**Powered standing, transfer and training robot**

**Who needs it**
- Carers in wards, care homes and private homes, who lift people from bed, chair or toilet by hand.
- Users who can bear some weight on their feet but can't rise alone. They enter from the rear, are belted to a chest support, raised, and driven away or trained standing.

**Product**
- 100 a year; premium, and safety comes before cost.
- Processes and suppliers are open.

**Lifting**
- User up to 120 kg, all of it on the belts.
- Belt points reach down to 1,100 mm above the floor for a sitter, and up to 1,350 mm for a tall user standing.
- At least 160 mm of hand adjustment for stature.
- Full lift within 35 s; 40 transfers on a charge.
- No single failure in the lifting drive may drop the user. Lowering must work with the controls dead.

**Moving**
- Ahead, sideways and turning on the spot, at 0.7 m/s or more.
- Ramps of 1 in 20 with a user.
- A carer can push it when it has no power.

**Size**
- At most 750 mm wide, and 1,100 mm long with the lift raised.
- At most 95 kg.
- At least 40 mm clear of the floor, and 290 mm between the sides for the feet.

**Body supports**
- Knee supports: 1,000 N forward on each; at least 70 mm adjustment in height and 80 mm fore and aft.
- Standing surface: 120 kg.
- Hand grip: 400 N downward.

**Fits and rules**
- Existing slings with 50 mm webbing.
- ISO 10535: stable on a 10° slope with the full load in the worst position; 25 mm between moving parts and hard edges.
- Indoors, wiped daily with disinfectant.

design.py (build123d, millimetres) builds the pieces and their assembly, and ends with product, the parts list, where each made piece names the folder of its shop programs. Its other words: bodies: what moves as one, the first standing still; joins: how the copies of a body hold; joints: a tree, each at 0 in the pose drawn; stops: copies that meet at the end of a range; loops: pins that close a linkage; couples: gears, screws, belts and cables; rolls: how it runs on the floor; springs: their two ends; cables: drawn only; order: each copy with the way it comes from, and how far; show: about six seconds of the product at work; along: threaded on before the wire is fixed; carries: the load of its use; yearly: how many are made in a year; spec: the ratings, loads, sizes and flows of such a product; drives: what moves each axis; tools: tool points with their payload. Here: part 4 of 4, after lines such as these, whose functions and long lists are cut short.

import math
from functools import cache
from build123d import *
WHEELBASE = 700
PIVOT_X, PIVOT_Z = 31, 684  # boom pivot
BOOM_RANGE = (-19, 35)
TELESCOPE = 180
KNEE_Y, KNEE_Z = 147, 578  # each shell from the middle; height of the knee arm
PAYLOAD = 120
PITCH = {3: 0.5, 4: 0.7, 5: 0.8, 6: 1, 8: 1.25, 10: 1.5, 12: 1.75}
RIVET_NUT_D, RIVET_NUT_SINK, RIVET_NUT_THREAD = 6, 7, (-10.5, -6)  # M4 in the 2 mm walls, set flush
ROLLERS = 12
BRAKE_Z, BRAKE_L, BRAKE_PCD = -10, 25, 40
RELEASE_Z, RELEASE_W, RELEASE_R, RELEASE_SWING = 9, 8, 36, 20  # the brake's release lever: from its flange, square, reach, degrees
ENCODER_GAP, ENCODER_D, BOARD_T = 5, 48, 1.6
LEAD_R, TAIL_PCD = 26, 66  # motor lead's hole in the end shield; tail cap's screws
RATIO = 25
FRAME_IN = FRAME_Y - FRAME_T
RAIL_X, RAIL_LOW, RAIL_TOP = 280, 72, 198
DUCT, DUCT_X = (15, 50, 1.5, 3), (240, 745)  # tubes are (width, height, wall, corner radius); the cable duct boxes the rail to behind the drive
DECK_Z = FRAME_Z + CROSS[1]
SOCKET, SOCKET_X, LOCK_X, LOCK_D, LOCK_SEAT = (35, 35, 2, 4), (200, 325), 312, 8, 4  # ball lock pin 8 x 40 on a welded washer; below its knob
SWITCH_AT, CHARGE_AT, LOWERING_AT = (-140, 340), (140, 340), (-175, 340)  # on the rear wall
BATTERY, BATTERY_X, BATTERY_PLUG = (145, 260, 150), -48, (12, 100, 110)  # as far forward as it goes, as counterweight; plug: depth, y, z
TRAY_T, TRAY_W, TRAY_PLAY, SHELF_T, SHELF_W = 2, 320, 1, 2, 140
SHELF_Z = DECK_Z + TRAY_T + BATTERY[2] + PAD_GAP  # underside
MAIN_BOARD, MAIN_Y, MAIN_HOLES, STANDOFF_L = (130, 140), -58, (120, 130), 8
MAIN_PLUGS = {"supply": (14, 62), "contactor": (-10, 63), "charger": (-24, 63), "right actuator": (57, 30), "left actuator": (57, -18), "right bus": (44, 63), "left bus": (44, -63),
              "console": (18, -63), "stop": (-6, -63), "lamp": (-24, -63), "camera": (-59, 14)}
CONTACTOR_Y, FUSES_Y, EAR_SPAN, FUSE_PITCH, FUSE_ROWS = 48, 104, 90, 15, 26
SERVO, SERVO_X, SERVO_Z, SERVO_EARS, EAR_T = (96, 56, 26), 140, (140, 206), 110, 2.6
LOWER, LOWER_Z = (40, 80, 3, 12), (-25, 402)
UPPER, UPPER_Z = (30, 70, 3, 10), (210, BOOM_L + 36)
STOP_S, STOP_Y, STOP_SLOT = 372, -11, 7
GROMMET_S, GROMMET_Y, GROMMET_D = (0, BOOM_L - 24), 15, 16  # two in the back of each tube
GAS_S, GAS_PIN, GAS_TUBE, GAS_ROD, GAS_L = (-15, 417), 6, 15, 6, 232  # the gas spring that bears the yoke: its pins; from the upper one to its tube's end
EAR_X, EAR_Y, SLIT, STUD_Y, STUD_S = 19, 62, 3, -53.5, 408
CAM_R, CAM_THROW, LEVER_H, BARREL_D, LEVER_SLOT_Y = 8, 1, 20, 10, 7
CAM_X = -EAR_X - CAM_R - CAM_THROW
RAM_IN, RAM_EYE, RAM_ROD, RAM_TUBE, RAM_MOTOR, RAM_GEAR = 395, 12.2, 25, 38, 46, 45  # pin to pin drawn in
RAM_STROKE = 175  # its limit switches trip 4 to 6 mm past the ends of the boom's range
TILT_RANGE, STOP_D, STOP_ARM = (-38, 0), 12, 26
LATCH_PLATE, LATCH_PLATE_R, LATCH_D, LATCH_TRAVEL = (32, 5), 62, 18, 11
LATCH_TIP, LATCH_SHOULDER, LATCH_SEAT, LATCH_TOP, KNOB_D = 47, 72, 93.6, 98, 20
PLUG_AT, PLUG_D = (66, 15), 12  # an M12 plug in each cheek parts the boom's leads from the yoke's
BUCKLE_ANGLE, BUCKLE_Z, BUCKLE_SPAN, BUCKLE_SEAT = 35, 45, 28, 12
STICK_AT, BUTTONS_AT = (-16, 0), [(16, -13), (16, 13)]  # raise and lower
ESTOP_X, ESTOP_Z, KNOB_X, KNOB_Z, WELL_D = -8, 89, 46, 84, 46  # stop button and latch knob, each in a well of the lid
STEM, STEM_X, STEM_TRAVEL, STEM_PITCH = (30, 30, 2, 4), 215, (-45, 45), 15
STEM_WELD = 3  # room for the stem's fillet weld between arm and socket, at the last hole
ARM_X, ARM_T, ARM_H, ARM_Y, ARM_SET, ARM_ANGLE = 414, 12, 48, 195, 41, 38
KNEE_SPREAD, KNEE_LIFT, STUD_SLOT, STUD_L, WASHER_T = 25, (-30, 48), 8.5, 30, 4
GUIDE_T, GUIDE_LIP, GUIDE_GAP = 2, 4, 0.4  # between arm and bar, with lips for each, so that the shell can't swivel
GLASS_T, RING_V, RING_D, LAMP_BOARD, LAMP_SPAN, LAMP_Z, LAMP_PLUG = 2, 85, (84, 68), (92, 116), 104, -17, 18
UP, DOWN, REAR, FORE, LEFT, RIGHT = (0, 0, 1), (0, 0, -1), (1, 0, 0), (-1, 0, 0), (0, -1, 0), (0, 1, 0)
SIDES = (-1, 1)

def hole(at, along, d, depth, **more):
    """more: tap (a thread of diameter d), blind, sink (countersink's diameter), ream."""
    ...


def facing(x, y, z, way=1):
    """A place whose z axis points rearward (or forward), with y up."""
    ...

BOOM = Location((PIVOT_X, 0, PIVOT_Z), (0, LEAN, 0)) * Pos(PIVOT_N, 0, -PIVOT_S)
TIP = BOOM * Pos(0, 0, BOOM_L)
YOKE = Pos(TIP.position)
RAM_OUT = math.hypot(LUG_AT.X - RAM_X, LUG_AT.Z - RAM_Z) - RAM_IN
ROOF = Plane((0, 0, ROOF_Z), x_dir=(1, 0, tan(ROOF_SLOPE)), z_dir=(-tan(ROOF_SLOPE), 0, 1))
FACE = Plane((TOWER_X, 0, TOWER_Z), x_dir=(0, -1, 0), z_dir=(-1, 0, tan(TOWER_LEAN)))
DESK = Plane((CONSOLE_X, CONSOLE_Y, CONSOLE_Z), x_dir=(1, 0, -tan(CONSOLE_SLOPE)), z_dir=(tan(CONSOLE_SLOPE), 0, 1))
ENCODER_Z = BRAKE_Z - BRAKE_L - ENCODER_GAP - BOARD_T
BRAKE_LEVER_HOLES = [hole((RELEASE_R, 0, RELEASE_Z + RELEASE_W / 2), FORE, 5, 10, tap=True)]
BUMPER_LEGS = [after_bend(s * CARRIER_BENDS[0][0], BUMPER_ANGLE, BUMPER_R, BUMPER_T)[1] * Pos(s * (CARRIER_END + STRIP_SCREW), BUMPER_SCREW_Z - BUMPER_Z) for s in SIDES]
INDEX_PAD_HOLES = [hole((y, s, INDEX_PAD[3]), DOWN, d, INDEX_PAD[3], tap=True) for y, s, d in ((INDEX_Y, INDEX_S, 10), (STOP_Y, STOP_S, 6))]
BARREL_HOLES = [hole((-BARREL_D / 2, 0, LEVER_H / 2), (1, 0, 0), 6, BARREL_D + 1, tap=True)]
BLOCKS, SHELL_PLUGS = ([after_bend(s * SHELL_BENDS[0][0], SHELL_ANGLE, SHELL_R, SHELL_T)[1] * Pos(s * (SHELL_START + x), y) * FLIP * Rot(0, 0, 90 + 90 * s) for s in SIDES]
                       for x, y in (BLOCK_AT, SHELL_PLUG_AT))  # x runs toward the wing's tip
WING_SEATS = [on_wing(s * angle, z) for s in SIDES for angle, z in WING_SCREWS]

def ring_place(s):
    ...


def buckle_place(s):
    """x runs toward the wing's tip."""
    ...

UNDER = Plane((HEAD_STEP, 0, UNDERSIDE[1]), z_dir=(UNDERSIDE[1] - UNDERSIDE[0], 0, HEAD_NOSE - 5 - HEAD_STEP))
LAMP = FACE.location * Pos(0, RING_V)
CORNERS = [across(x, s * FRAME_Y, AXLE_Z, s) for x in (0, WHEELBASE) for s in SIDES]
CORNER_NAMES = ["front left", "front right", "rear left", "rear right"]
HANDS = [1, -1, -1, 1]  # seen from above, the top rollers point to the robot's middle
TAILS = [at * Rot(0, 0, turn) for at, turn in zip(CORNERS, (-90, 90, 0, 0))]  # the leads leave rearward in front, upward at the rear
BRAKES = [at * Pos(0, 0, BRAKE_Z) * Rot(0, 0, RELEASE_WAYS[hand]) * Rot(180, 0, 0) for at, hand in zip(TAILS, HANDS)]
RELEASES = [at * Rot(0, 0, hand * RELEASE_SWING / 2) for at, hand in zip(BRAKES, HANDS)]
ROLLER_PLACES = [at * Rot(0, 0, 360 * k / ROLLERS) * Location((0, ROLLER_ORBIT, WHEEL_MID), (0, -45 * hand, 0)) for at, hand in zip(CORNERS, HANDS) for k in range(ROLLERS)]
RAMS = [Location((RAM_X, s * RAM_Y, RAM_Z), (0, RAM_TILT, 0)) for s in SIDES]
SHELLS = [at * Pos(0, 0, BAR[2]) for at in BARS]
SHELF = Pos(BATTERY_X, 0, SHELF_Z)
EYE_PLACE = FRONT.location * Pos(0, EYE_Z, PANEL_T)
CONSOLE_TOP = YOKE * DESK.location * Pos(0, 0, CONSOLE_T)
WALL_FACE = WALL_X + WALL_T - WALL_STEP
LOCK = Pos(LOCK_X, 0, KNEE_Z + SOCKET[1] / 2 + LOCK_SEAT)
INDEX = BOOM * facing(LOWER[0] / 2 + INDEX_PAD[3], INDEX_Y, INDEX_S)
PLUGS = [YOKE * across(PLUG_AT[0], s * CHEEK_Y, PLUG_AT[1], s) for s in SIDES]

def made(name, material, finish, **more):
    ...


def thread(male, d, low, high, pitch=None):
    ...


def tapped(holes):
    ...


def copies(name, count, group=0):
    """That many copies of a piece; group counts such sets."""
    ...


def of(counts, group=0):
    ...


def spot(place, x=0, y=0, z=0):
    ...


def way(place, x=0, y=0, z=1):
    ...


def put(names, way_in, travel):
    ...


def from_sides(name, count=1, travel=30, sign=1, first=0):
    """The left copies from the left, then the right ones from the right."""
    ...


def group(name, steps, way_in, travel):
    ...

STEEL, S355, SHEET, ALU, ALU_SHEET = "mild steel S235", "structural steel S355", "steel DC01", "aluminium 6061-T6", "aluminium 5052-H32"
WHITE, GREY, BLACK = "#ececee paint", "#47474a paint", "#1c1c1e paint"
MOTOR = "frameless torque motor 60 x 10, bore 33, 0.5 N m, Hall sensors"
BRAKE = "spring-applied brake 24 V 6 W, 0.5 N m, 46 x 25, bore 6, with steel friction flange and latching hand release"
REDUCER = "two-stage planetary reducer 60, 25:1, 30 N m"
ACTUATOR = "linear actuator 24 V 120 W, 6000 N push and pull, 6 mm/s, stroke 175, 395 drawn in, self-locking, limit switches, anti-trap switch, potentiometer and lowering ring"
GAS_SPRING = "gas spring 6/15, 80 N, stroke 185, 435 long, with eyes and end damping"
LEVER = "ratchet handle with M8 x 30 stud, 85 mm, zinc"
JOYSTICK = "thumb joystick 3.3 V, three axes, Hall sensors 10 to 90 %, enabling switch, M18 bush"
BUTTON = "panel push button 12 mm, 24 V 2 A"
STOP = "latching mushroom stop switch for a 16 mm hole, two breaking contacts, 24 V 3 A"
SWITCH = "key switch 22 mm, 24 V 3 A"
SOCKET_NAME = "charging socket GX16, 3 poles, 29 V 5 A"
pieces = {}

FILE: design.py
for name, material, finish in [
        *[(name, STEEL, GREY) for name in ("Cross tube", "Spine", "Knee socket", "Cowl tab", "Cable duct", "Foot tube", "Tie bar", "Battery tray", "Nose post", "Cover post", "Pod post", "Pod stay", "Bumper post")],
        *[(name, S355, GREY) for name in ("Side frame", "Frame gusset", "Mast", "Fork plate", "Tower web", "Pin sleeve", "Lower tube", "Index pad", "Pivot sleeve", "Lug plate", "Upper tube", "Tilt boss",
                                          "Boom cap", "Tilt sector")],
        *[(name, S355, WHITE) for name in ("Back plate", "Yoke cheek", "Tilt stop", "Yoke bridge", "Latch plate", "Latch guide", "Handle boss", "Buckle post")],
        *[(name, S355, BLACK) for name in ("Handle", "Handle flange", "Knee stem", "Knee arm", "Bumper carrier", "Wheel plate A", "Wheel plate B")],
        *[(name, ALU_SHEET, BLACK) for name in ("Rear wall", "Side panel", "Console plate")],
        *[(name, ALU, "aluminium") for name in ("Motor housing", "End shield", "Bearing nose", "Hub", "Roller core", "Clamp collar", "Clamp lever")],
        *[(name, "alloy steel 42CrMo4", "zinc steel") for name in ("Wheel shaft", "Pivot pin", "Actuator pin", "Tilt pin")],
        *[(name, "stainless steel 303", "stainless steel") for name in ("Shaft spacer", "Barrel nut")],
        *[(name, "PA12", WHITE) for name in ("Sensor bezel", "Strap block", "Left pod", "Right pod", "Head lid", "Left wing cover", "Right wing cover")],
        *[(name, "PA12", "black plastic") for name in ("Tail cap", "Slide shoe")],
        *[(name, "ABS V0", "#ececee plastic") for name in ("Housing", "Front panel", "Fender", "Tower cover", "Head cover")],
        *[(name, "acrylic", "#151517 plastic") for name in ("Tower glass", "Ring centre")],
        *[(name, "FR4", "green plastic") for name in ("Main board", "Encoder board", "Lamp board")],
        *[(name, "rubber EPDM", "black rubber") for name in ("Foot mat", "Bumper strip", "Slot guard")],
        *[(name, "alloy steel 42CrMo4", "blackened steel") for name in ("Index screw", "Latch pin")],
        *[(name, "stainless steel 304", "stainless steel") for name in ("Strap ring", "Roller sleeve")],
        ("Rotor shaft", "steel C45", "blackened steel"), ("Hub flange", "steel C45", "zinc steel"), ("Footplate", ALU, GREY), ("Shelf", ALU_SHEET, "aluminium"),
        ("Battery stop", SHEET, "zinc steel"), ("Battery pad", "foam", "#2a2a2c plastic"), ("Latch spring", "spring steel", "zinc steel"), ("Knee guide", ALU, BLACK),
        ("Knee bar", ALU, BLACK), ("Knee shell", ALU_SHEET, WHITE), ("Knee liner", "foam", "#dcdcde plastic"), ("Cushion", "foam", "#2a2a2c plastic"),
        ("Roller tyre", "TPU", "#242426 rubber"), ("Guide sleeve", "acetal (POM)", "black plastic"), ("Hub cap", "ABS", "#4c4c4f plastic"), ("Rear cowl", "ABS V0", "#1c1c1e plastic"),
        ("Sensor window", "acrylic", "#d4d6da plastic"), ("Light ring", "resin", "#1e6ee6 plastic")]:
    pieces |= made(name, material, finish)
pieces["Pivot pin"]["threads"] = [thread(True, 12, 53, 71)]
pieces["Actuator pin"]["threads"] = [thread(True, 10, 70.8, 85), thread(True, 8, 2, 13)]
pieces["Pin sleeve"]["threads"] = [thread(False, 8, low, low + 12) for low in (-12, 0)]
pieces["Barrel nut"]["threads"] = tapped([{**h, "depth": BARREL_D} for h in BARREL_HOLES])
pieces["Index screw"]["threads"] = [thread(True, 10, -14, -3)]
pieces["Index pad"]["threads"] = tapped(INDEX_PAD_HOLES)
pieces["Tilt pin"]["threads"] = [thread(True, 10, 44.3, 57.5)]
pieces["Latch pin"]["threads"] = [thread(True, 5, LATCH_TOP + 1.2, LATCH_TOP + 7)]

for standard, names in {
        "ISO7380 M3x6": ["Board screw", "Camera screw", "Servo screw", "Wing screw"], "ISO7380 M3x8": ["Tail screw"], "ISO7380 M3x12": ["Block screw"], "ISO7380 M4x6": ["Side panel screw", "Upper wall screw"],
        "ISO7380 M4x8": ["Housing screw", "Ear screw", "Lid screw", "Cowl screw"], "ISO7380 M4x10": ["Pod screw", "Stay screw", "Head screw", "Strip screw"],
        "ISO7380 M4x12": ["Shelf screw", "Lower wall screw", "Battery stop screw"], "ISO7380 M5x10": ["Collar screw", "Shell screw"], "ISO7380 M5x12": ["Hub screw"],
        "ISO7380 M6x12": ["Buckle screw"], "ISO7380 M6x20": ["Stop screw"], "ISO7380 M8x20": ["End screw"],
        "ISO4762 M3x40": ["Brake screw"], "ISO4762 M4x16": ["Shield screw"], "ISO4762 M4x20": ["Nose screw"], "ISO4762 M5x12": ["Drive screw"], "ISO4762 M5x16": ["Handle screw"], "ISO4762 M6x12": ["Flange screw"],
        "ISO10642 M3x25": ["Cap screw"], "ISO10642 M4x10": ["Bumper screw"], "ISO10642 M4x16": ["Footplate screw"], "TAPPING 3.5x9.5": ["Lamp screw", "Slab screw"],
        "ISO4032 M8": ["Knee nut"], "ISO7040 M5": ["Roller nut"], "ISO7040 M10": ["Actuator nut", "Tilt nut"], "ISO7040 M12": ["Pivot nut"],
        "ISO7089 M10": ["Actuator washer", "Tilt washer"], "ISO7089 M12": ["Pivot washer"], "ROD M6x60": ["Clamp stud"],
        "STANDOFF M3x8": ["Standoff"], "CLINCH M4": ["Clinch nut"], "MAGNET 6x2.5": ["Encoder magnet"], "MAGNET 8x3": ["Housing magnet", "Panel magnet"],
        "ISO2338 4x12": ["Panel dowel"], "ISO2338 6x70": ["Upper spring pin"], "ISO2338 6x80": ["Lower spring pin"],
        "BEARING 688": ["Motor bearing inner", "Motor bearing outer"], "BEARING 686": ["Tail bearing inner", "Tail bearing outer"], "BEARING 6004": ["Wheel bearing inner", "Wheel bearing outer"]}.items():
    pieces |= {name: {"bought": standard} for name in names}
for name in ("Housing screw", "Pod screw", "Stay screw", "Head screw", "Block screw", "Collar screw", "Wing screw", "Strip screw"):
    pieces[name]["finish"] = "zinc steel"

for name, bought, material, finish, grams, threads in [
        ("Stator", MOTOR, "electrical steel M270-35A", "steel", 85, []), ("Windings", MOTOR, "copper", "copper", 50, []), ("Magnet ring", MOTOR, "steel", "steel", 50, []),
        ("Brake body", BRAKE, "steel", "zinc steel", 200, []), ("Brake disc", BRAKE, "steel", "blackened steel", 25, []), ("Brake lever", BRAKE, "steel", "zinc steel", 45, tapped(BRAKE_LEVER_HOLES)),
        ("Brake handle", "screw-in lever handle with M5 x 8 stud, 44 mm, red", "plastic", "#c0281e plastic", 8, [thread(True, 5, -8, 0)]),
        ("Reducer case", REDUCER, "steel", "blackened steel", 380, []), ("Reducer sun", REDUCER, "steel", "steel", 15, []), ("Reducer carrier", REDUCER, "steel", "steel", 115, []),
        ("Shaft seal", "rotary shaft seal 30 x 47 x 7, type AS, nbr", "rubber NBR", "black rubber", 15, []), ("Key", "parallel key DIN6885 A 6 x 6 x 20, steel C45", "steel C45", "steel", 5.29, []),
        ("End washer", "heavy washer M8, 28 x 4, hardened, zinc steel", "steel", "zinc steel", 18, []), ("Encoder spacer", "spacer sleeve 3.2 x 6 x 5, brass", "brass", "brass", 1, []),
        ("Roller bush", "flanged composite bush 8 x 10 x 9.5, flange 15, lined with PTFE", "steel", "bronze", 2.75, []),
        ("Roller axle", "button head bolt M5 x 90 with plain shank, 10.9", "steel", "blackened steel", 15, [thread(True, 5, -90, -80)]),
        ("Duct bush", "open tube insert for a 50 x 15 x 1.5 tube, black", "LDPE", "black plastic", 2, []),
        ("Rivet nut", "blind rivet nut M4, reduced head, sheet 0.5-3, steel", "steel", "zinc steel", 1, [thread(False, 4, *RIVET_NUT_THREAD)]),
        ("Lock seat", "heavy washer DIN7349 M8, 21 x 4, plain steel", "steel", GREY, 9, []), ("Tube plug", "tube plug 25 x 25, black", "LDPE", "black plastic", 4, []),
        ("Grommet", "rubber grommet for a 16 mm hole in a 3 mm wall, bore 12", "rubber EPDM", "black rubber", 1, []),
        ("Pivot bush", "flanged composite bush 20 x 23 x 16.5, flange 30", "steel", "bronze", 15, []), ("Tilt bush", "flanged composite bush 12 x 14 x 9, flange 20", "steel", "bronze", 4, []),
        ("Actuator barrel", ACTUATOR, "aluminium", BLACK, 1480, []), ("Actuator rod", ACTUATOR, "steel", BLACK, 620, []),
        ("Gas spring tube", GAS_SPRING, "steel", BLACK, 105, []), ("Gas spring rod", GAS_SPRING, "steel", "blackened steel", 50, []),
        ("Latch knob", "ball knob DIN319 20, M5, black", "plastic", "black plastic", 5, [thread(False, 5, 1.5, 9)]), ("Shell plug", "silicone blanking plug for a 6 mm hole in a 3 mm wall, white", "silicone", "#ececee rubber", 0.3, []),
        ("Boom plug", "panel socket M12 with angled plug, 8 poles, 30 V 2 A", "zinc", "black plastic", 32, [thread(True, PLUG_D, 0, 13, 1)]),
        ("Boom plug nut", "panel nut M12 x 1, brass", "brass", "chrome", 3, [thread(False, PLUG_D, 0, 3, 1)]),
        ("Lowering button", "panel push button 16 mm with guard ring, red, 24 V 10 A", "plastic", "#c0281e plastic", 14, [thread(True, 16, -10, 0, 1)]),
        ("Lowering button nut", "panel nut M16 x 1, brass", "brass", "chrome", 3, [thread(False, 16, 0, 3, 1)]),
        ("Clamp nut", "knurled lock nut M6 for quick-release clamps", "aluminium", "aluminium", 5, [thread(False, 6, 0, 11)]),
        ("Lock pin", "ball lock pin 8 x 40, round handle, stainless, 28 kN double shear", "stainless steel 304", "black plastic", 31, []),
        ("Lever stud", LEVER, "steel", "blackened steel", 35, [thread(True, 8, -STUD_L, 0)]), ("Lever grip", LEVER, "zinc", BLACK, 101, []),
        ("Lever washer", "heavy washer DIN7349 M8, 21 x 4, blackened steel", "steel", "blackened steel", 9, []),
        ("Buckle", "lift-lever belt buckle for 50 mm webbing, 13 kN, bolt-on", "aluminium", "#b9bbbf paint", 180, []),
        ("Battery", "lithium iron phosphate battery 24 V 30 Ah with protection board and thermistor", "plastic", "#26303c plastic", 7000, []),
        ("Servo drive", "brushless servo drive 24 V, 10 A, 30 A peak, CAN, with brake output", "aluminium", "blackened steel", 190, []),
        ("Contactor", "DC contactor 24 V coil, 100 A", "plastic", "black plastic", 210, []), ("Fuse box", "blade fuse box, 10 ways on two bars, 32 V, with 40 A main fuse", "plastic", "black plastic", 110, []),
        ("Range camera", "time-of-flight range camera 5 V 2 W, serial", "aluminium", "blackened steel", 75, tapped([hole((s * 22.5, 0, 0), UP, 3, 6, tap=True) for s in SIDES])),
        ("Main switch", SWITCH, "plastic", "black plastic", 45, [thread(True, 22, -10, 0, 1)]), ("Main switch nut", "panel nut M22 x 1", "plastic", "black plastic", 2, [thread(False, 22, 0, 5, 1)]),
        ("Charging socket", SOCKET_NAME, "zinc", "chrome", 14, [thread(True, 16, -10, 0, 1)]), ("Charging socket nut", "panel nut M16 x 1, brass", "brass", "chrome", 3, [thread(False, 16, 0, 3, 1)]),
        ("Joystick", JOYSTICK, "plastic", "black plastic", 25, [thread(True, 18, -10, 0, 1)]), ("Joystick nut", "panel nut M18 x 1, brass", "brass", "chrome", 4, [thread(False, 18, 0, 3, 1)]),
        ("Push button", BUTTON, "brass", "chrome", 8, [thread(True, 12, -10, 0, 0.75)]), ("Push button nut", "panel nut M12 x 0.75, brass", "brass", "chrome", 2, [thread(False, 12, 0, 2, 0.75)]),
        ("Stop button", STOP, "plastic", "#c0281e plastic", 22, [thread(True, 16, -10, 0, 1)]), ("Stop button nut", "panel nut M16 x 1, plastic", "plastic", "black plastic", 1, [thread(False, 16, 0, 4, 1)])]:
    pieces[name] = {"bought": bought, "material": material, "finish": finish, "grams": grams, **({"threads": threads} if threads else {})}

bodies, joins, joints, couples, drives, loops, stops, order = {"chassis": []}, [], [], [], [], [], [], []


def join(kind, piece, *others):
    joins.extend([piece, other, kind] for other in others)


def joint(name, kind, on, at, axis, **more):
    joints.append({"name": name, "type": kind, "on": on, "moves": name, "at": list(at), "axis": list(axis), **more})


# Chassis: MIG fillet welds, in a jig
order += [{"put": ["Spine-1"]}, put("Cross tube-1", FORE, 30), put("Cross tube-2", REAR, 30), put("Mast-1", UP, 30), *from_sides("Tower web"), put("Pin sleeve-1", LEFT, 90), *from_sides("Fork plate"),
          put("Knee socket-1", REAR, 100), put("Lock seat-1", UP, 20), put("Cowl tab-1", REAR, 20), *from_sides("Side frame"), *from_sides("Cable duct", sign=-1), put(copies("Foot tube", 2), DOWN, 30),
          put(copies("Frame gusset", 2), REAR, 130), put("Tie bar-1", REAR, 20), put("Battery tray-1", UP, 30), *from_sides("Nose post"), *from_sides("Cover post"), *from_sides("Pod post"), *from_sides("Pod stay", sign=-1),
          put(copies("Bumper post", 4), FORE, 20), put(copies("Rivet nut", 8), UP, 15), put(copies("Rivet nut", 2, 4), REAR, 15), put(copies("Rivet nut", 2, 5), FORE, 15),
          put(copies("Duct bush", 4)[::2], FORE, 12), put(copies("Duct bush", 4)[1::2], REAR, 12)]
join("weld", "Spine-1", "Cross tube-1", "Cross tube-2", "Mast-1", "Battery tray-1")
join("weld", "Cross tube-1", "Battery tray-1", *copies("Bumper post", 4))
join("weld", "Knee socket-1", "Lock seat-1")
join("crimp", "Battery tray-1", *copies("Rivet nut", 4, 1), *copies("Rivet nut", 2, 5))
join("crimp", "Cross tube-2", *copies("Rivet nut", 2, 4))
for k in (0, 1):
    join("weld", f"Side frame-{k + 1}", *copies("Cross tube", 2), *copies("Foot tube", 2), *(f"{name}-{k + 1}" for name in ("Cable duct", "Nose post", "Cover post", "Pod post")), "Tie bar-1")
    join("weld", f"Frame gusset-{k + 1}", f"Side frame-{k + 1}", f"Cable duct-{k + 1}", "Foot tube-2")
    join("weld", f"Cable duct-{k + 1}", f"Pod stay-{k + 1}")
    join("weld", f"Tower web-{k + 1}", "Spine-1", "Mast-1", "Pin sleeve-1", "Knee socket-1", "Cowl tab-1")
    join("weld", f"Fork plate-{k + 1}", "Mast-1")
    join("press", f"Foot tube-{k + 1}", *copies("Tube plug", 2, k))
    join("crimp", f"Foot tube-{k + 1}", *copies("Rivet nut", 2, k))
    join("press", f"Cable duct-{k + 1}", *copies("Duct bush", 2, k))
order += [put(copies("Tube plug", 4)[k::2], (0, s, 0), 20) for k, s in enumerate(SIDES)]
WALL_UNITS = ("Main switch", "Charging socket", "Lowering button")
order += [{"group": "rear wall", "steps": [{"put": ["Rear wall-1"]}, put([f"{name}-1" for name in WALL_UNITS], REAR, 50), put([f"{name} nut-1" for name in WALL_UNITS], FORE, 45)]},
          {"put": ["@rear wall"], "path": [[90, 0, 0], [0, 0, 250]]},
          put(of({"Lower wall screw": 2, "Upper wall screw": 2}), REAR, 15), put("Footplate-1", UP, 140), put(copies("Footplate screw", 4), UP, 20), put("Foot mat-1", UP, 140)]
join("glue", "Footplate-1", "Foot mat-1")

# Wheel drives and wheels
wheels = []
for c, (corner, at) in enumerate(zip(CORNER_NAMES, CORNERS)):
    n, out, back = c + 1, way(at), way(at, z=-1)
    wheel, rotor, plates = f"{corner} wheel", f"{corner} rotor", copies(f"Wheel plate {'A' if HANDS[c] > 0 else 'B'}", 2, c // 2)
    bodies[wheel] = plates + of({"Wheel shaft": 1, "Key": 1, "Hub": 1, "End washer": 1, "End screw": 1, "Hub screw": 8, "Roller axle": ROLLERS, "Roller nut": ROLLERS, "Hub cap": 1, "Cap screw": 2,
                                 "Roller sleeve": ROLLERS, "Shaft spacer": 1, "Hub flange": 1, "Flange screw": 4, "Wheel bearing inner": 2, "Reducer carrier": 1}, c)
    bodies[rotor] = of(dict.fromkeys(["Rotor shaft", "Magnet ring", "Motor bearing inner", "Tail bearing inner", "Brake disc", "Encoder magnet", "Reducer sun"], 1), c)
    joint(wheel, "hinge", "chassis", spot(at, z=72), LEFT)
    joint(rotor, "hinge", "chassis", spot(at, z=8), LEFT)
    # Without power, the red handle frees the wheel and stays over: in front through the hatch, at the rear under the pod
    release, brake = f"{corner} brake release", [f"Brake lever-{n}", f"Brake body-{n}"]
    bodies[release] = [f"Brake lever-{n}", f"Brake handle-{n}"]
    joint(release, "hinge", "chassis", spot(BRAKES[c], z=RELEASE_Z + RELEASE_W / 2), way(at, z=HANDS[c]), range=[0, RELEASE_SWING], holds_by=brake)
    stops += [{"joint": release, "at": end, "between": brake} for end in (0, RELEASE_SWING)]
    couples.append({"follows": rotor, "drive": wheel, "ratio": RATIO, "between": [f"Reducer sun-{n}", f"Reducer carrier-{n}"], "unit": True})
    drives.append({"joint": wheel, "by": [f"Stator-{n}", f"Magnet ring-{n}"], "rated": 10, "peak": 25, "speed": 450, "brake": True})
    join("glue", f"Motor housing-{n}", f"Stator-{n}")
    join("glue", f"Rotor shaft-{n}", f"Magnet ring-{n}", f"Encoder magnet-{n}")
    join("press", f"Rotor shaft-{n}", f"Motor bearing inner-{n}", f"Tail bearing inner-{n}")
    join("press", f"Wheel shaft-{n}", *copies("Wheel bearing inner", 2, c))
    join("press", f"Bearing nose-{n}", f"Shaft seal-{n}")
    bearing = [[f"Wheel bearing {part}-{2 * c + k}" for part in ("inner", "outer")] for k in (1, 2)]
    order += group(f"{corner} drive", [
        {"put": [f"Motor housing-{n}"]}, put([f"Stator-{n}", f"Windings-{n}"], back, 30),
        *group(rotor, [{"put": [f"Rotor shaft-{n}"]}, put(f"Magnet ring-{n}", back, 55), put([f"Motor bearing inner-{n}", f"Motor bearing outer-{n}"], out, 25),
                       put([f"Tail bearing inner-{n}", f"Tail bearing outer-{n}"], back, 40)], back, 50),
        put(f"End shield-{n}", back, 40), put(copies("Shield screw", 4, c), back, 20), put([*brake, f"Brake disc-{n}"], back, 30), put(f"Encoder magnet-{n}", back, 10),
        put(copies("Encoder spacer", 3, c), back, 10), put(f"Encoder board-{n}", back, 10), put(copies("Brake screw", 3, c), back, 45), put(f"Tail cap-{n}", back, 45), put(copies("Tail screw", 2, c), back, 45),
        put([f"Reducer {part}-{n}" for part in ("case", "sun", "carrier")], out, 30),
        *group(f"{corner} output", [{"put": [f"Bearing nose-{n}"]}, put(bearing[0], back, 20), put(f"Wheel shaft-{n}", back, 60), put(f"Shaft spacer-{n}", out, 45), put(bearing[1], out, 40),
                                    put(f"Shaft seal-{n}", out, 25), put(f"Key-{n}", out, 25), put(f"Hub flange-{n}", out, 25), put(f"End washer-{n}", out, 10), put(f"End screw-{n}", out, 25)], out, 20),
        put(copies("Nose screw", 4, c), out, 25)], out, 55)
    order += [{"put": copies("Drive screw", 2, 2 * c + k), "path": [[65 * v for v in back], [0, 0, z]]} for k, z in enumerate((200, -50))]
    order.append(put(f"Brake handle-{n}", way(RELEASES[c], 1, 0, 0), 12))
    steps = [{"put": [f"Hub-{n}"]}, put(plates[0], back, 10), put(plates[1], out, 15), put(copies("Hub screw", 4, 2 * c), back, 15), put(copies("Hub screw", 4, 2 * c + 1), out, 15)]
    for k in range(ROLLERS):
        i, roller = ROLLERS * c + k + 1, f"{corner} roller {k + 1}"
        place = ROLLER_PLACES[i - 1]
        bushes = copies("Roller bush", 2, i - 1)
        bodies[roller] = [f"Roller tyre-{i}", f"Roller core-{i}", *bushes]
        joint(roller, "hinge", wheel, spot(place), way(place))
        join("overmould", f"Roller tyre-{i}", f"Roller core-{i}")
        join("press", f"Roller core-{i}", *bushes)
        steps += [*group(roller, [{"put": [f"Roller core-{i}"]}, put(f"Roller tyre-{i}", way(place), 80), put(bushes[0], way(place), 12), put(bushes[1], way(place, z=-1), 12),
                                  put(f"Roller sleeve-{i}", way(place), 80)], way(place, 0, 1, 0), 30),
                  put(f"Roller axle-{i}", way(place), 95), put(f"Roller nut-{i}", way(place, z=-1), 12)]
    wheels += [*group(wheel, steps, out, 110), put(copies("Flange screw", 4, c), out, 15), put(f"Hub cap-{n}", out, 25), put(copies("Cap screw", 2, c), out, 30)]

# Servo drives and the loaded shelf
order += [put(copies("Servo drive", 4)[k::2], (0, -s, 0), 40) for k, s in enumerate(SIDES)] + from_sides("Servo screw", 4, 10, -1)
order += [*group("shelf", [
    {"put": ["Shelf-1"]}, put(copies("Standoff", 4) + copies("Clinch nut", 4), DOWN, 12), put("Battery pad-1", DOWN, 10), put(["Main board-1", "Contactor-1", "Fuse box-1"], UP, 20),
    put(copies("Board screw", 4) + copies("Ear screw", 4), UP, 12)], UP, 150), put(copies("Shelf screw", 4), UP, 15)]
join("press", "Shelf-1", *copies("Standoff", 4), *copies("Clinch nut", 4))
join("glue", "Shelf-1", "Battery pad-1")

# Boom, telescope and actuators
ALONG, AGAINST, BACK, FRONTWARD = way(BOOM), way(BOOM, z=-1), way(BOOM, 1, 0, 0), way(BOOM, -1, 0, 0)
bodies["boom"] = ["Lower tube-1", "Pivot sleeve-1", "Pin sleeve-2", "Guide sleeve-1", "Index pad-1", "Stop screw-1", "Clamp collar-1", "Collar screw-1", "Barrel nut-1", "Clamp stud-1", "Clamp nut-1",
                  "Gas spring rod-1", "Lower spring pin-1", *of({"Lug plate": 2, "Pivot bush": 2, "Grommet": 2}), *of({"Actuator pin": 2, "Actuator washer": 2, "Actuator nut": 2}, 1)]
bodies["telescope"] = ["Upper tube-1", "Slide shoe-1", "Boom cap-1", "Tilt sector-1", "Gas spring tube-1", "Upper spring pin-1", *of({"Tilt boss": 2, "Tilt bush": 2}), *copies("Grommet", 2, 1)]
bodies["clamp lever"], bodies["index screw"] = ["Clamp lever-1"], ["Index screw-1"]
joint("boom", "hinge", "chassis", (PIVOT_X, 0, PIVOT_Z), RIGHT, range=list(BOOM_RANGE))
joint("clamp lever", "hinge", "boom", spot(BOOM, CAM_X, STUD_Y, STUD_S), ALONG, range=[0, 194], holds_by=["Clamp lever-1", "Clamp collar-1"])
# The index screw's dog point catches in a hole and carries the user's weight in shear; its head seats on the pad, and the cam clamp takes the play out.
# It is a screw, which no shock lifts out. With both undone, the gas spring bears the yoke's weight
joint("index screw", "screw", "boom", spot(INDEX), BACK, pitch=PITCH[10], range=[0, 3600], comes_out=True)
joint("telescope", "slide", "boom", spot(BOOM, z=STOP_S), ALONG, range=[-TELESCOPE, 0], holds_by=["Index screw-1", "Upper tube-1"], after={"index screw": 1440, "clamp lever": 194})
stops += [{"joint": "telescope", "at": end, "between": ["Upper tube-1", "Stop screw-1"]} for end in (-TELESCOPE, 0)]
for k, (side, at) in enumerate(zip(("left", "right"), RAMS)):
    bodies[f"{side} barrel"], bodies[f"{side} rod"] = [f"Actuator barrel-{k + 1}"], [f"Actuator rod-{k + 1}"]
    joint(f"{side} barrel", "hinge", "chassis", spot(at), RIGHT, range=[-6, 10])
    joint(f"{side} rod", "slide", f"{side} barrel", spot(at, z=RAM_IN - 40), way(at), range=[round(-RAM_OUT), round(RAM_STROKE - RAM_OUT)])
    loops.append({"between": [f"{side} rod", "boom"], "at": spot(at, z=RAM_IN + RAM_OUT), "axis": list(RIGHT)})
    join("weld", f"Lug plate-{k + 1}", "Lower tube-1", "Pin sleeve-2")
    join("press", f"Pivot bush-{k + 1}", "Pivot sleeve-1")
    join("weld", f"Tilt boss-{k + 1}", "Upper tube-1")
    join("press", f"Tilt bush-{k + 1}", f"Tilt boss-{k + 1}")
# Both actuators drive the boom, on an arm that grows from 130 mm (raised) to 210 mm (lowered); either alone bears the rated load. The main board levels their currents
drives.append({"joint": "boom", "by": ["Actuator barrel-1", "Actuator rod-1"], "rated": 1220, "peak": 1520, "speed": 2, "brake": True})
join("weld", "Lower tube-1", "Pivot sleeve-1", "Index pad-1")
join("weld", "Boom cap-1", "Upper tube-1", "Tilt sector-1")
for k, name in enumerate(("Lower", "Upper")):
    join("press", f"{name} tube-1", f"{name} spring pin-1")
    for grommet in copies("Grommet", 2, k):
        join("snap", grommet, f"{name} tube-1")
join("glue", "Upper tube-1", "Slide shoe-1")
join("clamp", "Clamp collar-1", "Guide sleeve-1")
order += group("boom", [
    {"put": ["Lower tube-1"]}, put("Pivot sleeve-1", FRONTWARD, 20), put([*copies("Lug plate", 2), "Index pad-1"], BACK, 20), put("Pin sleeve-2", LEFT, 80), *from_sides("Pivot bush"), put(copies("Grommet", 2), BACK, 10),
    *group("telescope", [{"put": ["Upper tube-1"]}, *from_sides("Tilt boss"), put("Boom cap-1", ALONG, 10), put("Tilt sector-1", ALONG, 10), *from_sides("Tilt bush"), put(copies("Grommet", 2, 1), BACK, 10),
                         put(["Gas spring tube-1", "Gas spring rod-1"], AGAINST, 220), put("Upper spring pin-1", LEFT, 75), put("Guide sleeve-1", AGAINST, 445), put("Slide shoe-1", AGAINST, 260),
                         put("Clamp collar-1", AGAINST, 445)], ALONG, 430),
    put("Lower spring pin-1", LEFT, 85), put(["Stop screw-1", "Index screw-1"], BACK, 25), put("Collar screw-1", RIGHT, 15),
    *group("clamp", [{"put": ["Clamp lever-1"]}, put("Barrel nut-1", ALONG, 25)], FRONTWARD, 30), put("Clamp stud-1", BACK, 60), put("Clamp nut-1", BACK, 20)], ALONG, 80)
order += [put("Pivot pin-1", LEFT, 130), put("Pivot washer-1", RIGHT, 25), put("Pivot nut-1", RIGHT, 20)]
order += [put(copies("Actuator pin", 4)[k::2], (0, s, 0), 50) for k, s in enumerate(SIDES)]
order += [put([f"Actuator barrel-{k + 1}", f"Actuator rod-{k + 1}"], (0, s, 0), 50) for k, s in enumerate(SIDES)]
order += [put(copies(name, 4)[k::2], (0, s, 0), 20) for name in ("Actuator washer", "Actuator nut") for k, s in enumerate(SIDES)]

# Covers, then the battery through the hatch, and the wheels
OUTWARD = way(EYE_PLACE)
order += [*from_sides("Side panel"), *from_sides("Side panel screw", 2), put("Bumper carrier-1", FORE, 50), put(copies("Bumper screw", 4), FORE, 20), put("Bumper strip-1", FORE, 50),
          *[put(f"Strip screw-{k + 1}", way(facing(0, 0, 0) * at, z=-1), 15) for k, at in enumerate(BUMPER_LEGS)]]
order += [{"group": "housing", "steps": [
    {"put": ["Housing-1"]}, put(copies("Housing magnet", 4), OUTWARD, 10), *from_sides("Fender"),
    *group("tower", [{"put": ["Tower cover-1"]}, put("Slot guard-1", DOWN, 20), put("Tower glass-1", FACE.z_dir, 20), put("Light ring-1", -FACE.z_dir, 20), put("Ring centre-1", FACE.z_dir, 10),
                     put("Lamp board-1", -FACE.z_dir, 10), put(copies("Lamp screw", 2), -FACE.z_dir, 15)], ROOF.z_dir, 20)]}, {"put": ["@housing"], "path": [[0, 0, 100], [-500, 0, 0]]},
    *from_sides("Housing screw", 2, 15), put("Battery-1", FORE, 200), {"put": ["Battery stop-1"], "path": [[-8, 0, 0], [0, 0, 15], [-50, 0, 0]]}, put(copies("Battery stop screw", 2), FORE, 40),
    *group("front panel", [{"put": ["Front panel-1"]}, put(of({"Panel magnet": 4, "Panel dowel": 2}), way(EYE_PLACE, z=-1), 15),
                           *group("eye", [{"put": ["Sensor bezel-1"]}, put("Range camera-1", OUTWARD, 35), put(copies("Camera screw", 2), way(EYE_PLACE, z=-1), 10), put("Sensor window-1", OUTWARD, 10)], OUTWARD, 30)],
           OUTWARD, 30),
    put("Rear cowl-1", REAR, 180), put(copies("Cowl screw", 2), REAR, 12),
    *group("left pod", [{"put": ["Left pod-1"]}, put("Fender-3", LEFT, 20)], UP, 170), *group("right pod", [{"put": ["Right pod-1"]}, put("Fender-4", RIGHT, 20)], UP, 170),
    *from_sides("Pod screw"), *from_sides("Stay screw", sign=-1), *wheels]
for pair in zip(copies("Housing magnet", 4), copies("Panel magnet", 4)):
    join("magnet", *pair)
join("glue", "Front panel-1", *of({"Panel magnet": 4, "Panel dowel": 2}))
join("glue", "Housing-1", "Fender-1", "Fender-2", "Tower cover-1", *copies("Housing magnet", 4))  # methacrylate adhesive
join("glue", "Left pod-1", "Fender-3")
join("glue", "Right pod-1", "Fender-4")
join("glue", "Sensor bezel-1", "Front panel-1", "Sensor window-1")
join("glue", "Tower cover-1", "Tower glass-1", "Slot guard-1")
join("glue", "Light ring-1", "Tower glass-1", "Ring centre-1")
join("glue", "Bumper carrier-1", "Bumper strip-1")

# Yoke
bodies["yoke"] = of({**dict.fromkeys(["Back plate", "Cushion", "Tilt stop", "Latch plate", "Latch guide", "Latch spring", "Left wing cover", "Right wing cover", "Head cover", "Head lid", "Console plate",
                                      "Joystick", "Joystick nut", "Stop button", "Stop button nut", "Handle"], 1),
                     **dict.fromkeys(["Tilt pin", "Tilt washer", "Tilt nut", "Yoke cheek", "Handle boss", "Strap ring", "Buckle", "Head screw", "Lid screw", "Slab screw", "Handle flange", "Yoke bridge",
                                      "Boom plug", "Boom plug nut", "Push button", "Push button nut"], 2),
                     **dict.fromkeys(["Buckle post", "Buckle screw", "Wing screw"], 4), "Handle screw": 8})
bodies["tilt latch"] = ["Latch pin-1", "Latch knob-1"]
# The carer lifts the knob and sets the yoke's tilt by the handle, before the user is strapped in. The sling and the knee straps are sewn goods and are not drawn
joint("yoke", "hinge", "telescope", spot(YOKE), RIGHT, range=list(TILT_RANGE), holds_by=["Latch pin-1", "Tilt sector-1"], after={"tilt latch": LATCH_TRAVEL})
joint("tilt latch", "slide", "yoke", spot(TIP, z=LATCH_SHOULDER), ALONG, range=[0, LATCH_TRAVEL])
stops += [{"joint": "yoke", "at": end, "between": [name, "Upper tube-1"]} for name, end in zip(("Tilt stop-1", "Tilt pin-2"), TILT_RANGE)]
stops += [{"joint": "tilt latch", "at": end, "between": [name, "Latch guide-1"]} for name, end in (("Latch knob-1", 0), ("Latch pin-1", LATCH_TRAVEL))]
springs = [{"copy": "Latch spring-1", "from": ["tilt latch", spot(TIP, z=LATCH_SHOULDER)], "to": ["yoke", spot(TIP, z=LATCH_SEAT)]}]
steps = [{"put": ["Back plate-1"]}, put(copies("Yoke cheek", 2), FORE, 20), put("Tilt stop-1", LEFT, 90), put("Latch plate-1", ALONG, 20), put("Yoke bridge-1", UP, 20),
         put("Yoke bridge-2", DOWN, 20), put("Latch guide-1", ALONG, 20), *from_sides("Handle boss")]
join("weld", "Latch plate-1", "Latch guide-1")
for k, s in enumerate(SIDES):
    join("weld", f"Yoke cheek-{k + 1}", "Back plate-1", *copies("Yoke bridge", 2), f"Handle boss-{k + 1}", "Tilt stop-1", "Latch plate-1")
    join("weld", "Back plate-1", f"Strap ring-{k + 1}", *copies("Buckle post", 2, k))
    join("weld", "Handle-1", f"Handle flange-{k + 1}")
    steps += [put(copies("Buckle post", 2, k), way(buckle_place(s)), 20), put(f"Strap ring-{k + 1}", way(ring_place(s)), 20)]
steps += [put("Latch spring-1", AGAINST, 40), put("Latch pin-1", AGAINST, 50), put("Latch knob-1", ALONG, 10),
          *[{"put": [f"Boom plug-{k + 1}"], "path": [[0, -15 * s, 0], [0, 0, 11], [-110, 0, 0]]} for k, s in enumerate(SIDES)], *from_sides("Boom plug nut", travel=12)]
for k, (s, side) in enumerate(zip(SIDES, ("Left", "Right"))):
    steps += [put(f"{side} wing cover-1", way(buckle_place(s)), 60), *[put(f"Wing screw-{2 * k + i + 1}", WING_SEATS[2 * k + i].z_dir, 40) for i in (0, 1)],
              put(f"Buckle-{k + 1}", way(buckle_place(s)), 30), put(copies("Buckle screw", 2, k), way(buckle_place(s)), 35)]
join("glue", "Back plate-1", "Cushion-1")
join("glue", "Head lid-1", "Console plate-1")
order += [*group("yoke", steps + [put("Cushion-1", REAR, 30)], ALONG, 140), put(copies("Tilt pin", 2), LEFT, 110), put(copies("Tilt washer", 2), RIGHT, 20), put(copies("Tilt nut", 2), RIGHT, 15),
          put("Head cover-1", FORE, 260), put(copies("Head screw", 2), FORE, 180),
          *group("lid", [{"put": ["Head lid-1"]}, put("Stop button-1", UP, 45), put("Stop button nut-1", DOWN, 30),
                         *group("console", [{"put": ["Console plate-1"]}, put(["Joystick-1", *copies("Push button", 2)], DESK.z_dir, 30), put(["Joystick nut-1", *copies("Push button nut", 2)], -DESK.z_dir, 25)], DESK.z_dir, 30)], UP, 50),
          put(copies("Lid screw", 2), UP, 50), put(copies("Slab screw", 2), UNDER.z_dir, 15),
          *group("handle", [{"put": ["Handle-1"]}, *from_sides("Handle flange", sign=-1)], FORE, 260), *from_sides("Handle screw", 4, 20)]

# Knee unit
bodies["knee arm"], bodies["lock pin"] = ["Knee stem-1", "Knee arm-1"], ["Lock pin-1"]
joint("lock pin", "slide", "chassis", spot(LOCK), UP, range=[0, 50], comes_out=True)
joint("knee arm", "slide", "chassis", (LOCK_X, 0, KNEE_Z), REAR, range=[STEM_TRAVEL[0] - STEM_WELD, STEM_TRAVEL[1]], holds_by=["Lock pin-1", "Knee stem-1"], after={"lock pin": 50}, comes_out=True)
stops += [{"joint": "lock pin", "at": 0, "between": ["Lock pin-1", "Lock seat-1"]}, {"joint": "knee arm", "at": STEM_TRAVEL[0] - STEM_WELD, "between": ["Knee arm-1", "Knee socket-1"]}]
join("weld", "Knee stem-1", "Knee arm-1")
order += [*group("knee arm", [{"put": ["Knee stem-1"]}, put("Knee arm-1", REAR, 20)], REAR, 120), put("Lock pin-1", UP, 55)]
for k, (s, side) in enumerate(zip(SIDES, ("left", "right"))):
    n, spread, height = k + 1, f"{side} knee spread", f"{side} knee height"
    bodies[spread] = [f"Knee guide-{n}", f"Lever stud-{n}", f"Lever grip-{n}", f"Lever washer-{n}", f"Knee nut-{n}"]
    bodies[height] = of({"Knee bar": 1, "Knee shell": 1, "Knee liner": 1, "Shell screw": 4, "Strap block": 2, "Block screw": 4, "Shell plug": 2}, k)
    joint(spread, "slide", "knee arm", (ARM_X, s * KNEE_Y, KNEE_Z), (0, s, 0), range=[-KNEE_SPREAD, KNEE_SPREAD], holds_by=[f"Lever washer-{n}", "Knee arm-1"])
    joint(height, "slide", spread, (ARM_X + ARM_T + GUIDE_T, s * KNEE_Y, KNEE_Z), UP, range=list(KNEE_LIFT), holds_by=[f"Knee nut-{n}", f"Knee bar-{n}"])
    stops += [{"joint": spread, "at": end, "between": [f"Lever stud-{n}", "Knee arm-1"]} for end in (-KNEE_SPREAD, KNEE_SPREAD)]
    stops += [{"joint": height, "at": end, "between": [f"Knee bar-{n}", f"Lever stud-{n}"]} for end in KNEE_LIFT]
    join("glue", f"Knee shell-{n}", f"Knee liner-{n}")
    for blank in copies("Shell plug", 2, k):
        join("snap", blank, f"Knee shell-{n}")
    steps = [{"put": [f"Knee bar-{n}"]}, put(f"Knee nut-{n}", REAR, 15), put(f"Knee shell-{n}", REAR, 20), put(copies("Shell screw", 4, k), REAR, 20)]
    for i, block in enumerate(BLOCKS):
        steps += [put(f"Strap block-{2 * k + i + 1}", way(SHELLS[k] * block), 15), put([*copies("Block screw", 2, 2 * k + i), f"Shell plug-{2 * k + i + 1}"], way(SHELLS[k] * block), 15)]
    order += [put(f"Knee guide-{n}", REAR, 10), *group(f"{side} knee", steps + [put(f"Knee liner-{n}", REAR, 170)], REAR, 30), put(f"Lever washer-{n}", FORE, 10), put([f"Lever stud-{n}", f"Lever grip-{n}"], FORE, 30)]

# Electrics
#   Battery rail, 24 V, 40 A: battery -> main fuse -> contactor's input, in 6 mm2; its return is the fuse box's minus bar. The battery's plug, behind the hatch, isolates it.
#   Drive rail, 24 V, 40 A: contactor -> fuse box -> four servo drives (10 A fuses, 30 A peak, 2 x 2.5 mm2), and each actuator's output on the main board (7.5 A fuse, a 9 A contact of its own).
#   Logic rail, 24 V, 1 A: main fuse -> 3 A fuse -> key switch -> main board, which makes 5 V, 1 A (camera, lamp, buzzer, gate driver) and 3.3 V, 0.2 A (controller, bus, joystick, potentiometers).
#   Rescue rail, 24 V, 5 A: main fuse -> 7.5 A fuse -> lowering button -> two relays on the main board, which run both actuators in, past key switch, stop, contactor and controller.
#   Each wheel: motor on its servo drive's three phases (3 x 1.5 mm2), brake on its brake output, encoder board on its encoder input; the drives share the main board's CAN bus.
#   Each actuator, 3 A at half the rated load, cut off at 5 A alone and at 7.2 A for the two together: motor on two reversing relays, a transistor and a shunt of the main board (2 x 1.5 mm2); its potentiometer, in the same cable, gives the boom's angle.
#   Inside each actuator, an anti-trap switch lies in series with the inward limit switch and opens when the rod starts to pull, on the rescue rail too: a yoke that meets the user rests there by its weight.
#   With the boom more than 30 deg from upright, or its angle unknown, the main board lets the wheels only creep, at 0.1 m/s and 0.3 m/s2; with it raised they run at up to 0.8 m/s and 1 m/s2.
#   Joystick with its enabling switch, and the two buttons: inputs of the main board; a broken lead reads under 10 % and stops the robot. Camera: a 5 V output and a serial port.
#   The main board measures both rails; lamp and buzzer warn of a low battery, an overload, or a contactor that has stuck. The charging socket has a 7.5 A fuse; its third pole locks all drives.
#   Stop: one contact of the button breaks the plus of the contactor's and the reversing relays' coils, the other the contactor's minus; both are watched. The drive rail goes dead and the brakes close.
#   Leads of one way are drawn as one cable, without the ties that hold them beside each plug; the two in the boom are coiled in the upper tube, one each side of the gas spring
cables = []


def cable(d, *points, finish="black rubber"):
    """Points are (place, direction) on the chassis, or (body, place, direction)."""
    cables.append({"d": d, "finish": finish, "through": [[body, list(at), list(heading)] for body, at, heading in (p if len(p) == 3 else ("chassis", *p) for p in points)]})


def fuse(k, s):
    return (BATTERY_X + k * FUSE_PITCH, FUSES_Y + s * FUSE_ROWS / 2, SHELF_Z + SHELF_T + 34)


def terminal(x, y=0):
    return (BATTERY_X + x, CONTACTOR_Y + y, SHELF_Z + SHELF_T + 52)


def plug(name):
    return spot(SHELF * Pos(0, MAIN_Y, STANDOFF_L + BOARD_T), *MAIN_PLUGS[name])


def servo(s, level, x, z):
    return (SERVO_X + 28 * x, s * (FRAME_IN - SERVO[2] - 8), SERVO_Z[level] + 14 * z)

def u_turn(start, end):
    """Three points of a half circle that leaves start rearward."""
    a, b = Vector(start), Vector(end)
    return [(start, REAR), ((a + b) / 2 + Vector((b - a).length / 2, 0, 0), (b - a).normalized()), (end, FORE)]


CHARGE_END, BATTERY_LEAD = WALL_FACE - 16, BATTERY_X - (BATTERY[0] + BATTERY_PLUG[0]) / 2 - 0.5
cable(9, ((BATTERY_LEAD, BATTERY_PLUG[1], DECK_Z + TRAY_T + BATTERY_PLUG[2] + 10), UP), ((BATTERY_LEAD, 88, 296), UP), ((-102.5, 102.5, 325), (0.86, 0.5, 0)), (fuse(-2, 1), DOWN))
cable(5, (fuse(-2, -1), UP), ((-74, 68, 334), (0.2, -1, 0)), (terminal(-22), DOWN), finish="red rubber")
cable(5, (terminal(22), UP), ((-36, 68, 336), (-0.45, 0.9, 0)), (fuse(0, -1), DOWN), finish="red rubber")
cable(6, (fuse(-1, -1), UP), ((-56, 62, 340), (0.3, -1, 0)), ((-37, 10, 310), (0.1, -0.3, -1)), (plug("supply"), DOWN))
cable(3, (plug("contactor"), UP), ((-58, 8, 310), UP), ((-53, 21, 327), (0.35, 0.9, 0)), (terminal(0, -14), DOWN))
for s, (y, z), deep in ((-1, SWITCH_AT, 42), (1, LOWERING_AT, 24)):
    end = WALL_FACE - deep
    cable(3, (spot(Pos(fuse(0, 1)), 2.5 * s), UP), ((-30 + 3 * s, 95, 354), (0.4, -1, 0)), ((3 * s, -90, 352), LEFT), ((55, y - 5, z), REAR), ((end, y - 5, z), REAR), finish="red rubber")
    cable(3, ((end, y + 5, z), FORE), ((55, y + 5, z + 10), FORE), ((-22 + 5 * s, -85, 345), (-0.5, 1, 0)), ((-34 + 5 * s, -14, 320), (0, 0.7, -0.7)), (spot(Pos(plug("supply")), 5 * s), DOWN), finish="red rubber")
cable(6, ((CHARGE_END, CHARGE_AT[0] + 2, CHARGE_AT[1]), FORE), ((20, 150, 345), FORE), ((-38, 132, 335), (-0.8, -0.5, -0.3)), (fuse(-1, 1), DOWN))
cable(2, ((CHARGE_END, CHARGE_AT[0] - 4, CHARGE_AT[1]), FORE), ((30, 80, 362), (-0.7, -0.7, 0)), ((-55, 14, 345), (-0.9, -0.3, -0.3)), (plug("charger"), DOWN))
for c, (s, level) in enumerate((s, level) for level in (0, 1) for s in SIDES):
    at, inward, outward, end = TAILS[c], (0, -s, 0), (0, s, 0), 2 * level - 1
    high, wide, leaves = 334 - 10 * level, 152 - 10 * level, way(at, 0, 1, 0)
    over = [((-16 + 14 * level, 55, high + 6), LEFT), ((-16 + 14 * level, -95, high), LEFT)] if s < 0 else []
    cable(6, (fuse(level + 1, s), UP), *over, ((30, s * wide, high), REAR), ((62 + 45 * (1 - level), s * (wide - 10), 255 - 40 * (1 - level)), DOWN), (servo(s, level, -end, -1), outward))
    # motor, brake and encoder leads
    for k, (d, start) in enumerate([(5, [(spot(at, 0, LEAD_R, -1.5), inward), (spot(at, 0, LEAD_R, BRAKE_Z - 1), inward), (spot(at, 0, LEAD_R + 16, -27), leaves)]),
                                    (3, [(spot(at, 0, 23, -32.5), leaves), (spot(at, 0, 42, -32.5), leaves)]),
                                    (4, [(spot(at, 0, ENCODER_D / 2 - 2, ENCODER_Z + BOARD_T + 2), leaves), (spot(at, 0, 38, -38), leaves)])]):
        x, _, top = socket = servo(s, level, end, 1 if k else -1)
        socket = (x + (0, -5, 5)[k], socket[1], top)
        if level:
            y, high = s * (FRAME_IN - DUCT[0] / 2), RAIL_TOP - DUCT[1] / 2 + 10 * (1 - k)
            route = [((WHEELBASE + 19, s * (184 - 5 * k), 162 - 4 * k), REAR), *u_turn((DUCT_X[1] + 3, s * 175, high - 12), (DUCT_X[1] + 3, y, high)),
                     ((DUCT_X[0] - 2, y, high), FORE), ((215, s * 178, high + 6), inward), ((192, s * (152 - 5 * k), top - 5), FORE)]
        else:
            route = [((62, s * (172 - 4 * k), 130), (0.25, -0.4 * s, 0.9))] * bool(k) + [((x - 24, s * (156 - 5 * k), top + 6), REAR)]
        cable(d, *start, *route, (socket, outward))
for s, side, at in zip(SIDES, ("left", "right"), RAMS):
    way_out = [((22, -128, 300), REAR)] if s < 0 else [((12, 40, 312), RIGHT), ((50, 125, 290), REAR)]
    x, y, z = servo(s, 1, -1, 1)
    cable(4, (plug(f"{side} bus"), UP), *way_out, ((x - 25, s * 150, z + 15), (0.7, 0, -0.7)), ((x - 5, y, z), (0, s, 0)))
    cable(4, ((x + 5, y, z), (0, -s, 0)), ((SERVO_X, s * 150, 187), (0.6, 0, -0.8)), (servo(s, 0, 1, 1), (0, s, 0)))
    way_in = [((45, -72, 305), FORE)] if s < 0 else [((55, 62, 305), FORE), ((19, 20, 315), LEFT)]
    cable(6, (f"{side} barrel", spot(at, -RAM_MOTOR, 0, RAM_ROD / 2 - 4), DOWN), ((118, s * 62, 272), FORE), *way_in, (plug(f"{side} actuator"), DOWN))
# The camera's lead hangs in a loop, so that the hatch can be set aside and unplugged
cable(4, (spot(EYE_PLACE, 40, 0, -15.5), REAR), ((-123.3, -53, 243), LEFT), ((-126, -95, 205), DOWN), ((-127, -125, 175), LEFT), ((-127, -152, 210), UP), ((-122, -110, 290), (0, 0.8, 0.6)),
      ((-110, -66, 305), RIGHT), (plug("camera"), DOWN))
cable(3, (plug("lamp"), UP), ((-30, -95, 318), (0.8, 0.5, 0.2)), ((28, -62, 370), UP), ((27, -58, 405), UP), ((18, -15, 450), UP), (spot(LAMP, 0, -LAMP_PLUG, LAMP_Z - BOARD_T), FACE.z_dir))
for s, name, d, at, ends in ((1, "console", 5, PLUGS[1], [("yoke", spot(YOKE, -45, 32, 78), (-0.9, -0.3, 0.2)), ("yoke", spot(CONSOLE_TOP, STICK_AT[0] + 9, 0, -17), -DESK.x_dir)]),
                             (-1, "stop", 4, PLUGS[0], [("yoke", spot(YOKE, ESTOP_X, -28, ESTOP_Z - 15), RIGHT), ("yoke", spot(YOKE, ESTOP_X, -8, ESTOP_Z - 16), RIGHT)])):
    y, (low, top) = s * GROMMET_Y, GROMMET_S
    cable(d, (plug(name), UP), ((5, -112 + 4 * s, 312), REAR), ((60, -64 + 3 * s, 365), UP), ((70, -62 + 3 * s, 440), UP), ((125, -20, 492 + 6 * s), RIGHT), ((140, y / 2, 540), UP), ((125, 0.7 * y, 605), (-0.35, 0, 1)),
          ("boom", spot(BOOM, LOWER[0] / 2, y, low), FRONTWARD), ("boom", spot(BOOM, 0, s * 19, low + 22), ALONG), ("telescope", spot(BOOM, -4, s * 19, UPPER_Z[0] + 20), ALONG),
          ("telescope", spot(BOOM, -7.5, s * 19, GAS_S[1]), ALONG), ("telescope", spot(BOOM, -7.5, y, top - 24), ALONG), ("telescope", spot(BOOM, UPPER[0] / 2, y, top), BACK),
          ("yoke", spot(YOKE, 42, s * 20, -38), REAR), ("yoke", spot(at, 0, -25, -14), UP))
    cable(d, ("yoke", spot(at, z=13), (0, s, 0)), ("yoke", spot(YOKE, 62, s * 69, 38), UP), ("yoke", spot(YOKE, 22, s * 57, 74), FORE), *ends)
for x, y in BUTTONS_AT:
    cable(2, ("yoke", spot(CONSOLE_TOP, STICK_AT[0], y / 3, -22), -DESK.z_dir), ("yoke", spot(CONSOLE_TOP, 0, y / 1.5, -31), DESK.x_dir), ("yoke", spot(CONSOLE_TOP, x, y, -18), DESK.z_dir))

product = {
    "name": "Standing, transfer and training robot on Mecanum wheels",
    "yearly": 100,
    "pieces": pieces, "bodies": bodies, "joins": joins, "joints": joints, "stops": stops, "springs": springs, "loops": loops, "couples": couples, "drives": drives, "cables": cables, "order": order,
    "rolls": {"along": list(FORE), "wheels": [[f"{corner} wheel", *copies("Roller tyre", ROLLERS, c)] for c, corner in enumerate(CORNER_NAMES)]},
    "tools": [{"on": "Back plate-1", "at": spot(YOKE, buckle_place(1).position.X, 0, BUCKLE_Z), "payload_kg": PAYLOAD}],
    # The feet stay on the footplate; the whole rated load is put on the buckles
    "carries": [{"on": copies("Buckle", 2), "newtons": round(9.81 * PAYLOAD)}],
    "show": [{"move": {"roll": -250, "tilt latch": LATCH_TRAVEL}, "seconds": 1}, {"move": {"yoke": TILT_RANGE[0]}, "seconds": 0.6}, {"move": {"tilt latch": 0}, "seconds": 0.2},
             {"move": {"boom": BOOM_RANGE[1]}, "seconds": 1.3}, {"light": True, "seconds": 0.3}, {"move": {"boom": 0}, "seconds": 1.8}, {"move": {"roll": 300}, "seconds": 1.3}],
    "spec": {"grams": 72000, "volts": 24, "watts": 800,
             "loads": [*({"on": shell, "newtons": 1000, "way": list(FORE)} for shell in copies("Knee shell", 2)), {"on": "Footplate-1", "newtons": round(9.81 * PAYLOAD), "way": list(DOWN)}]},
}
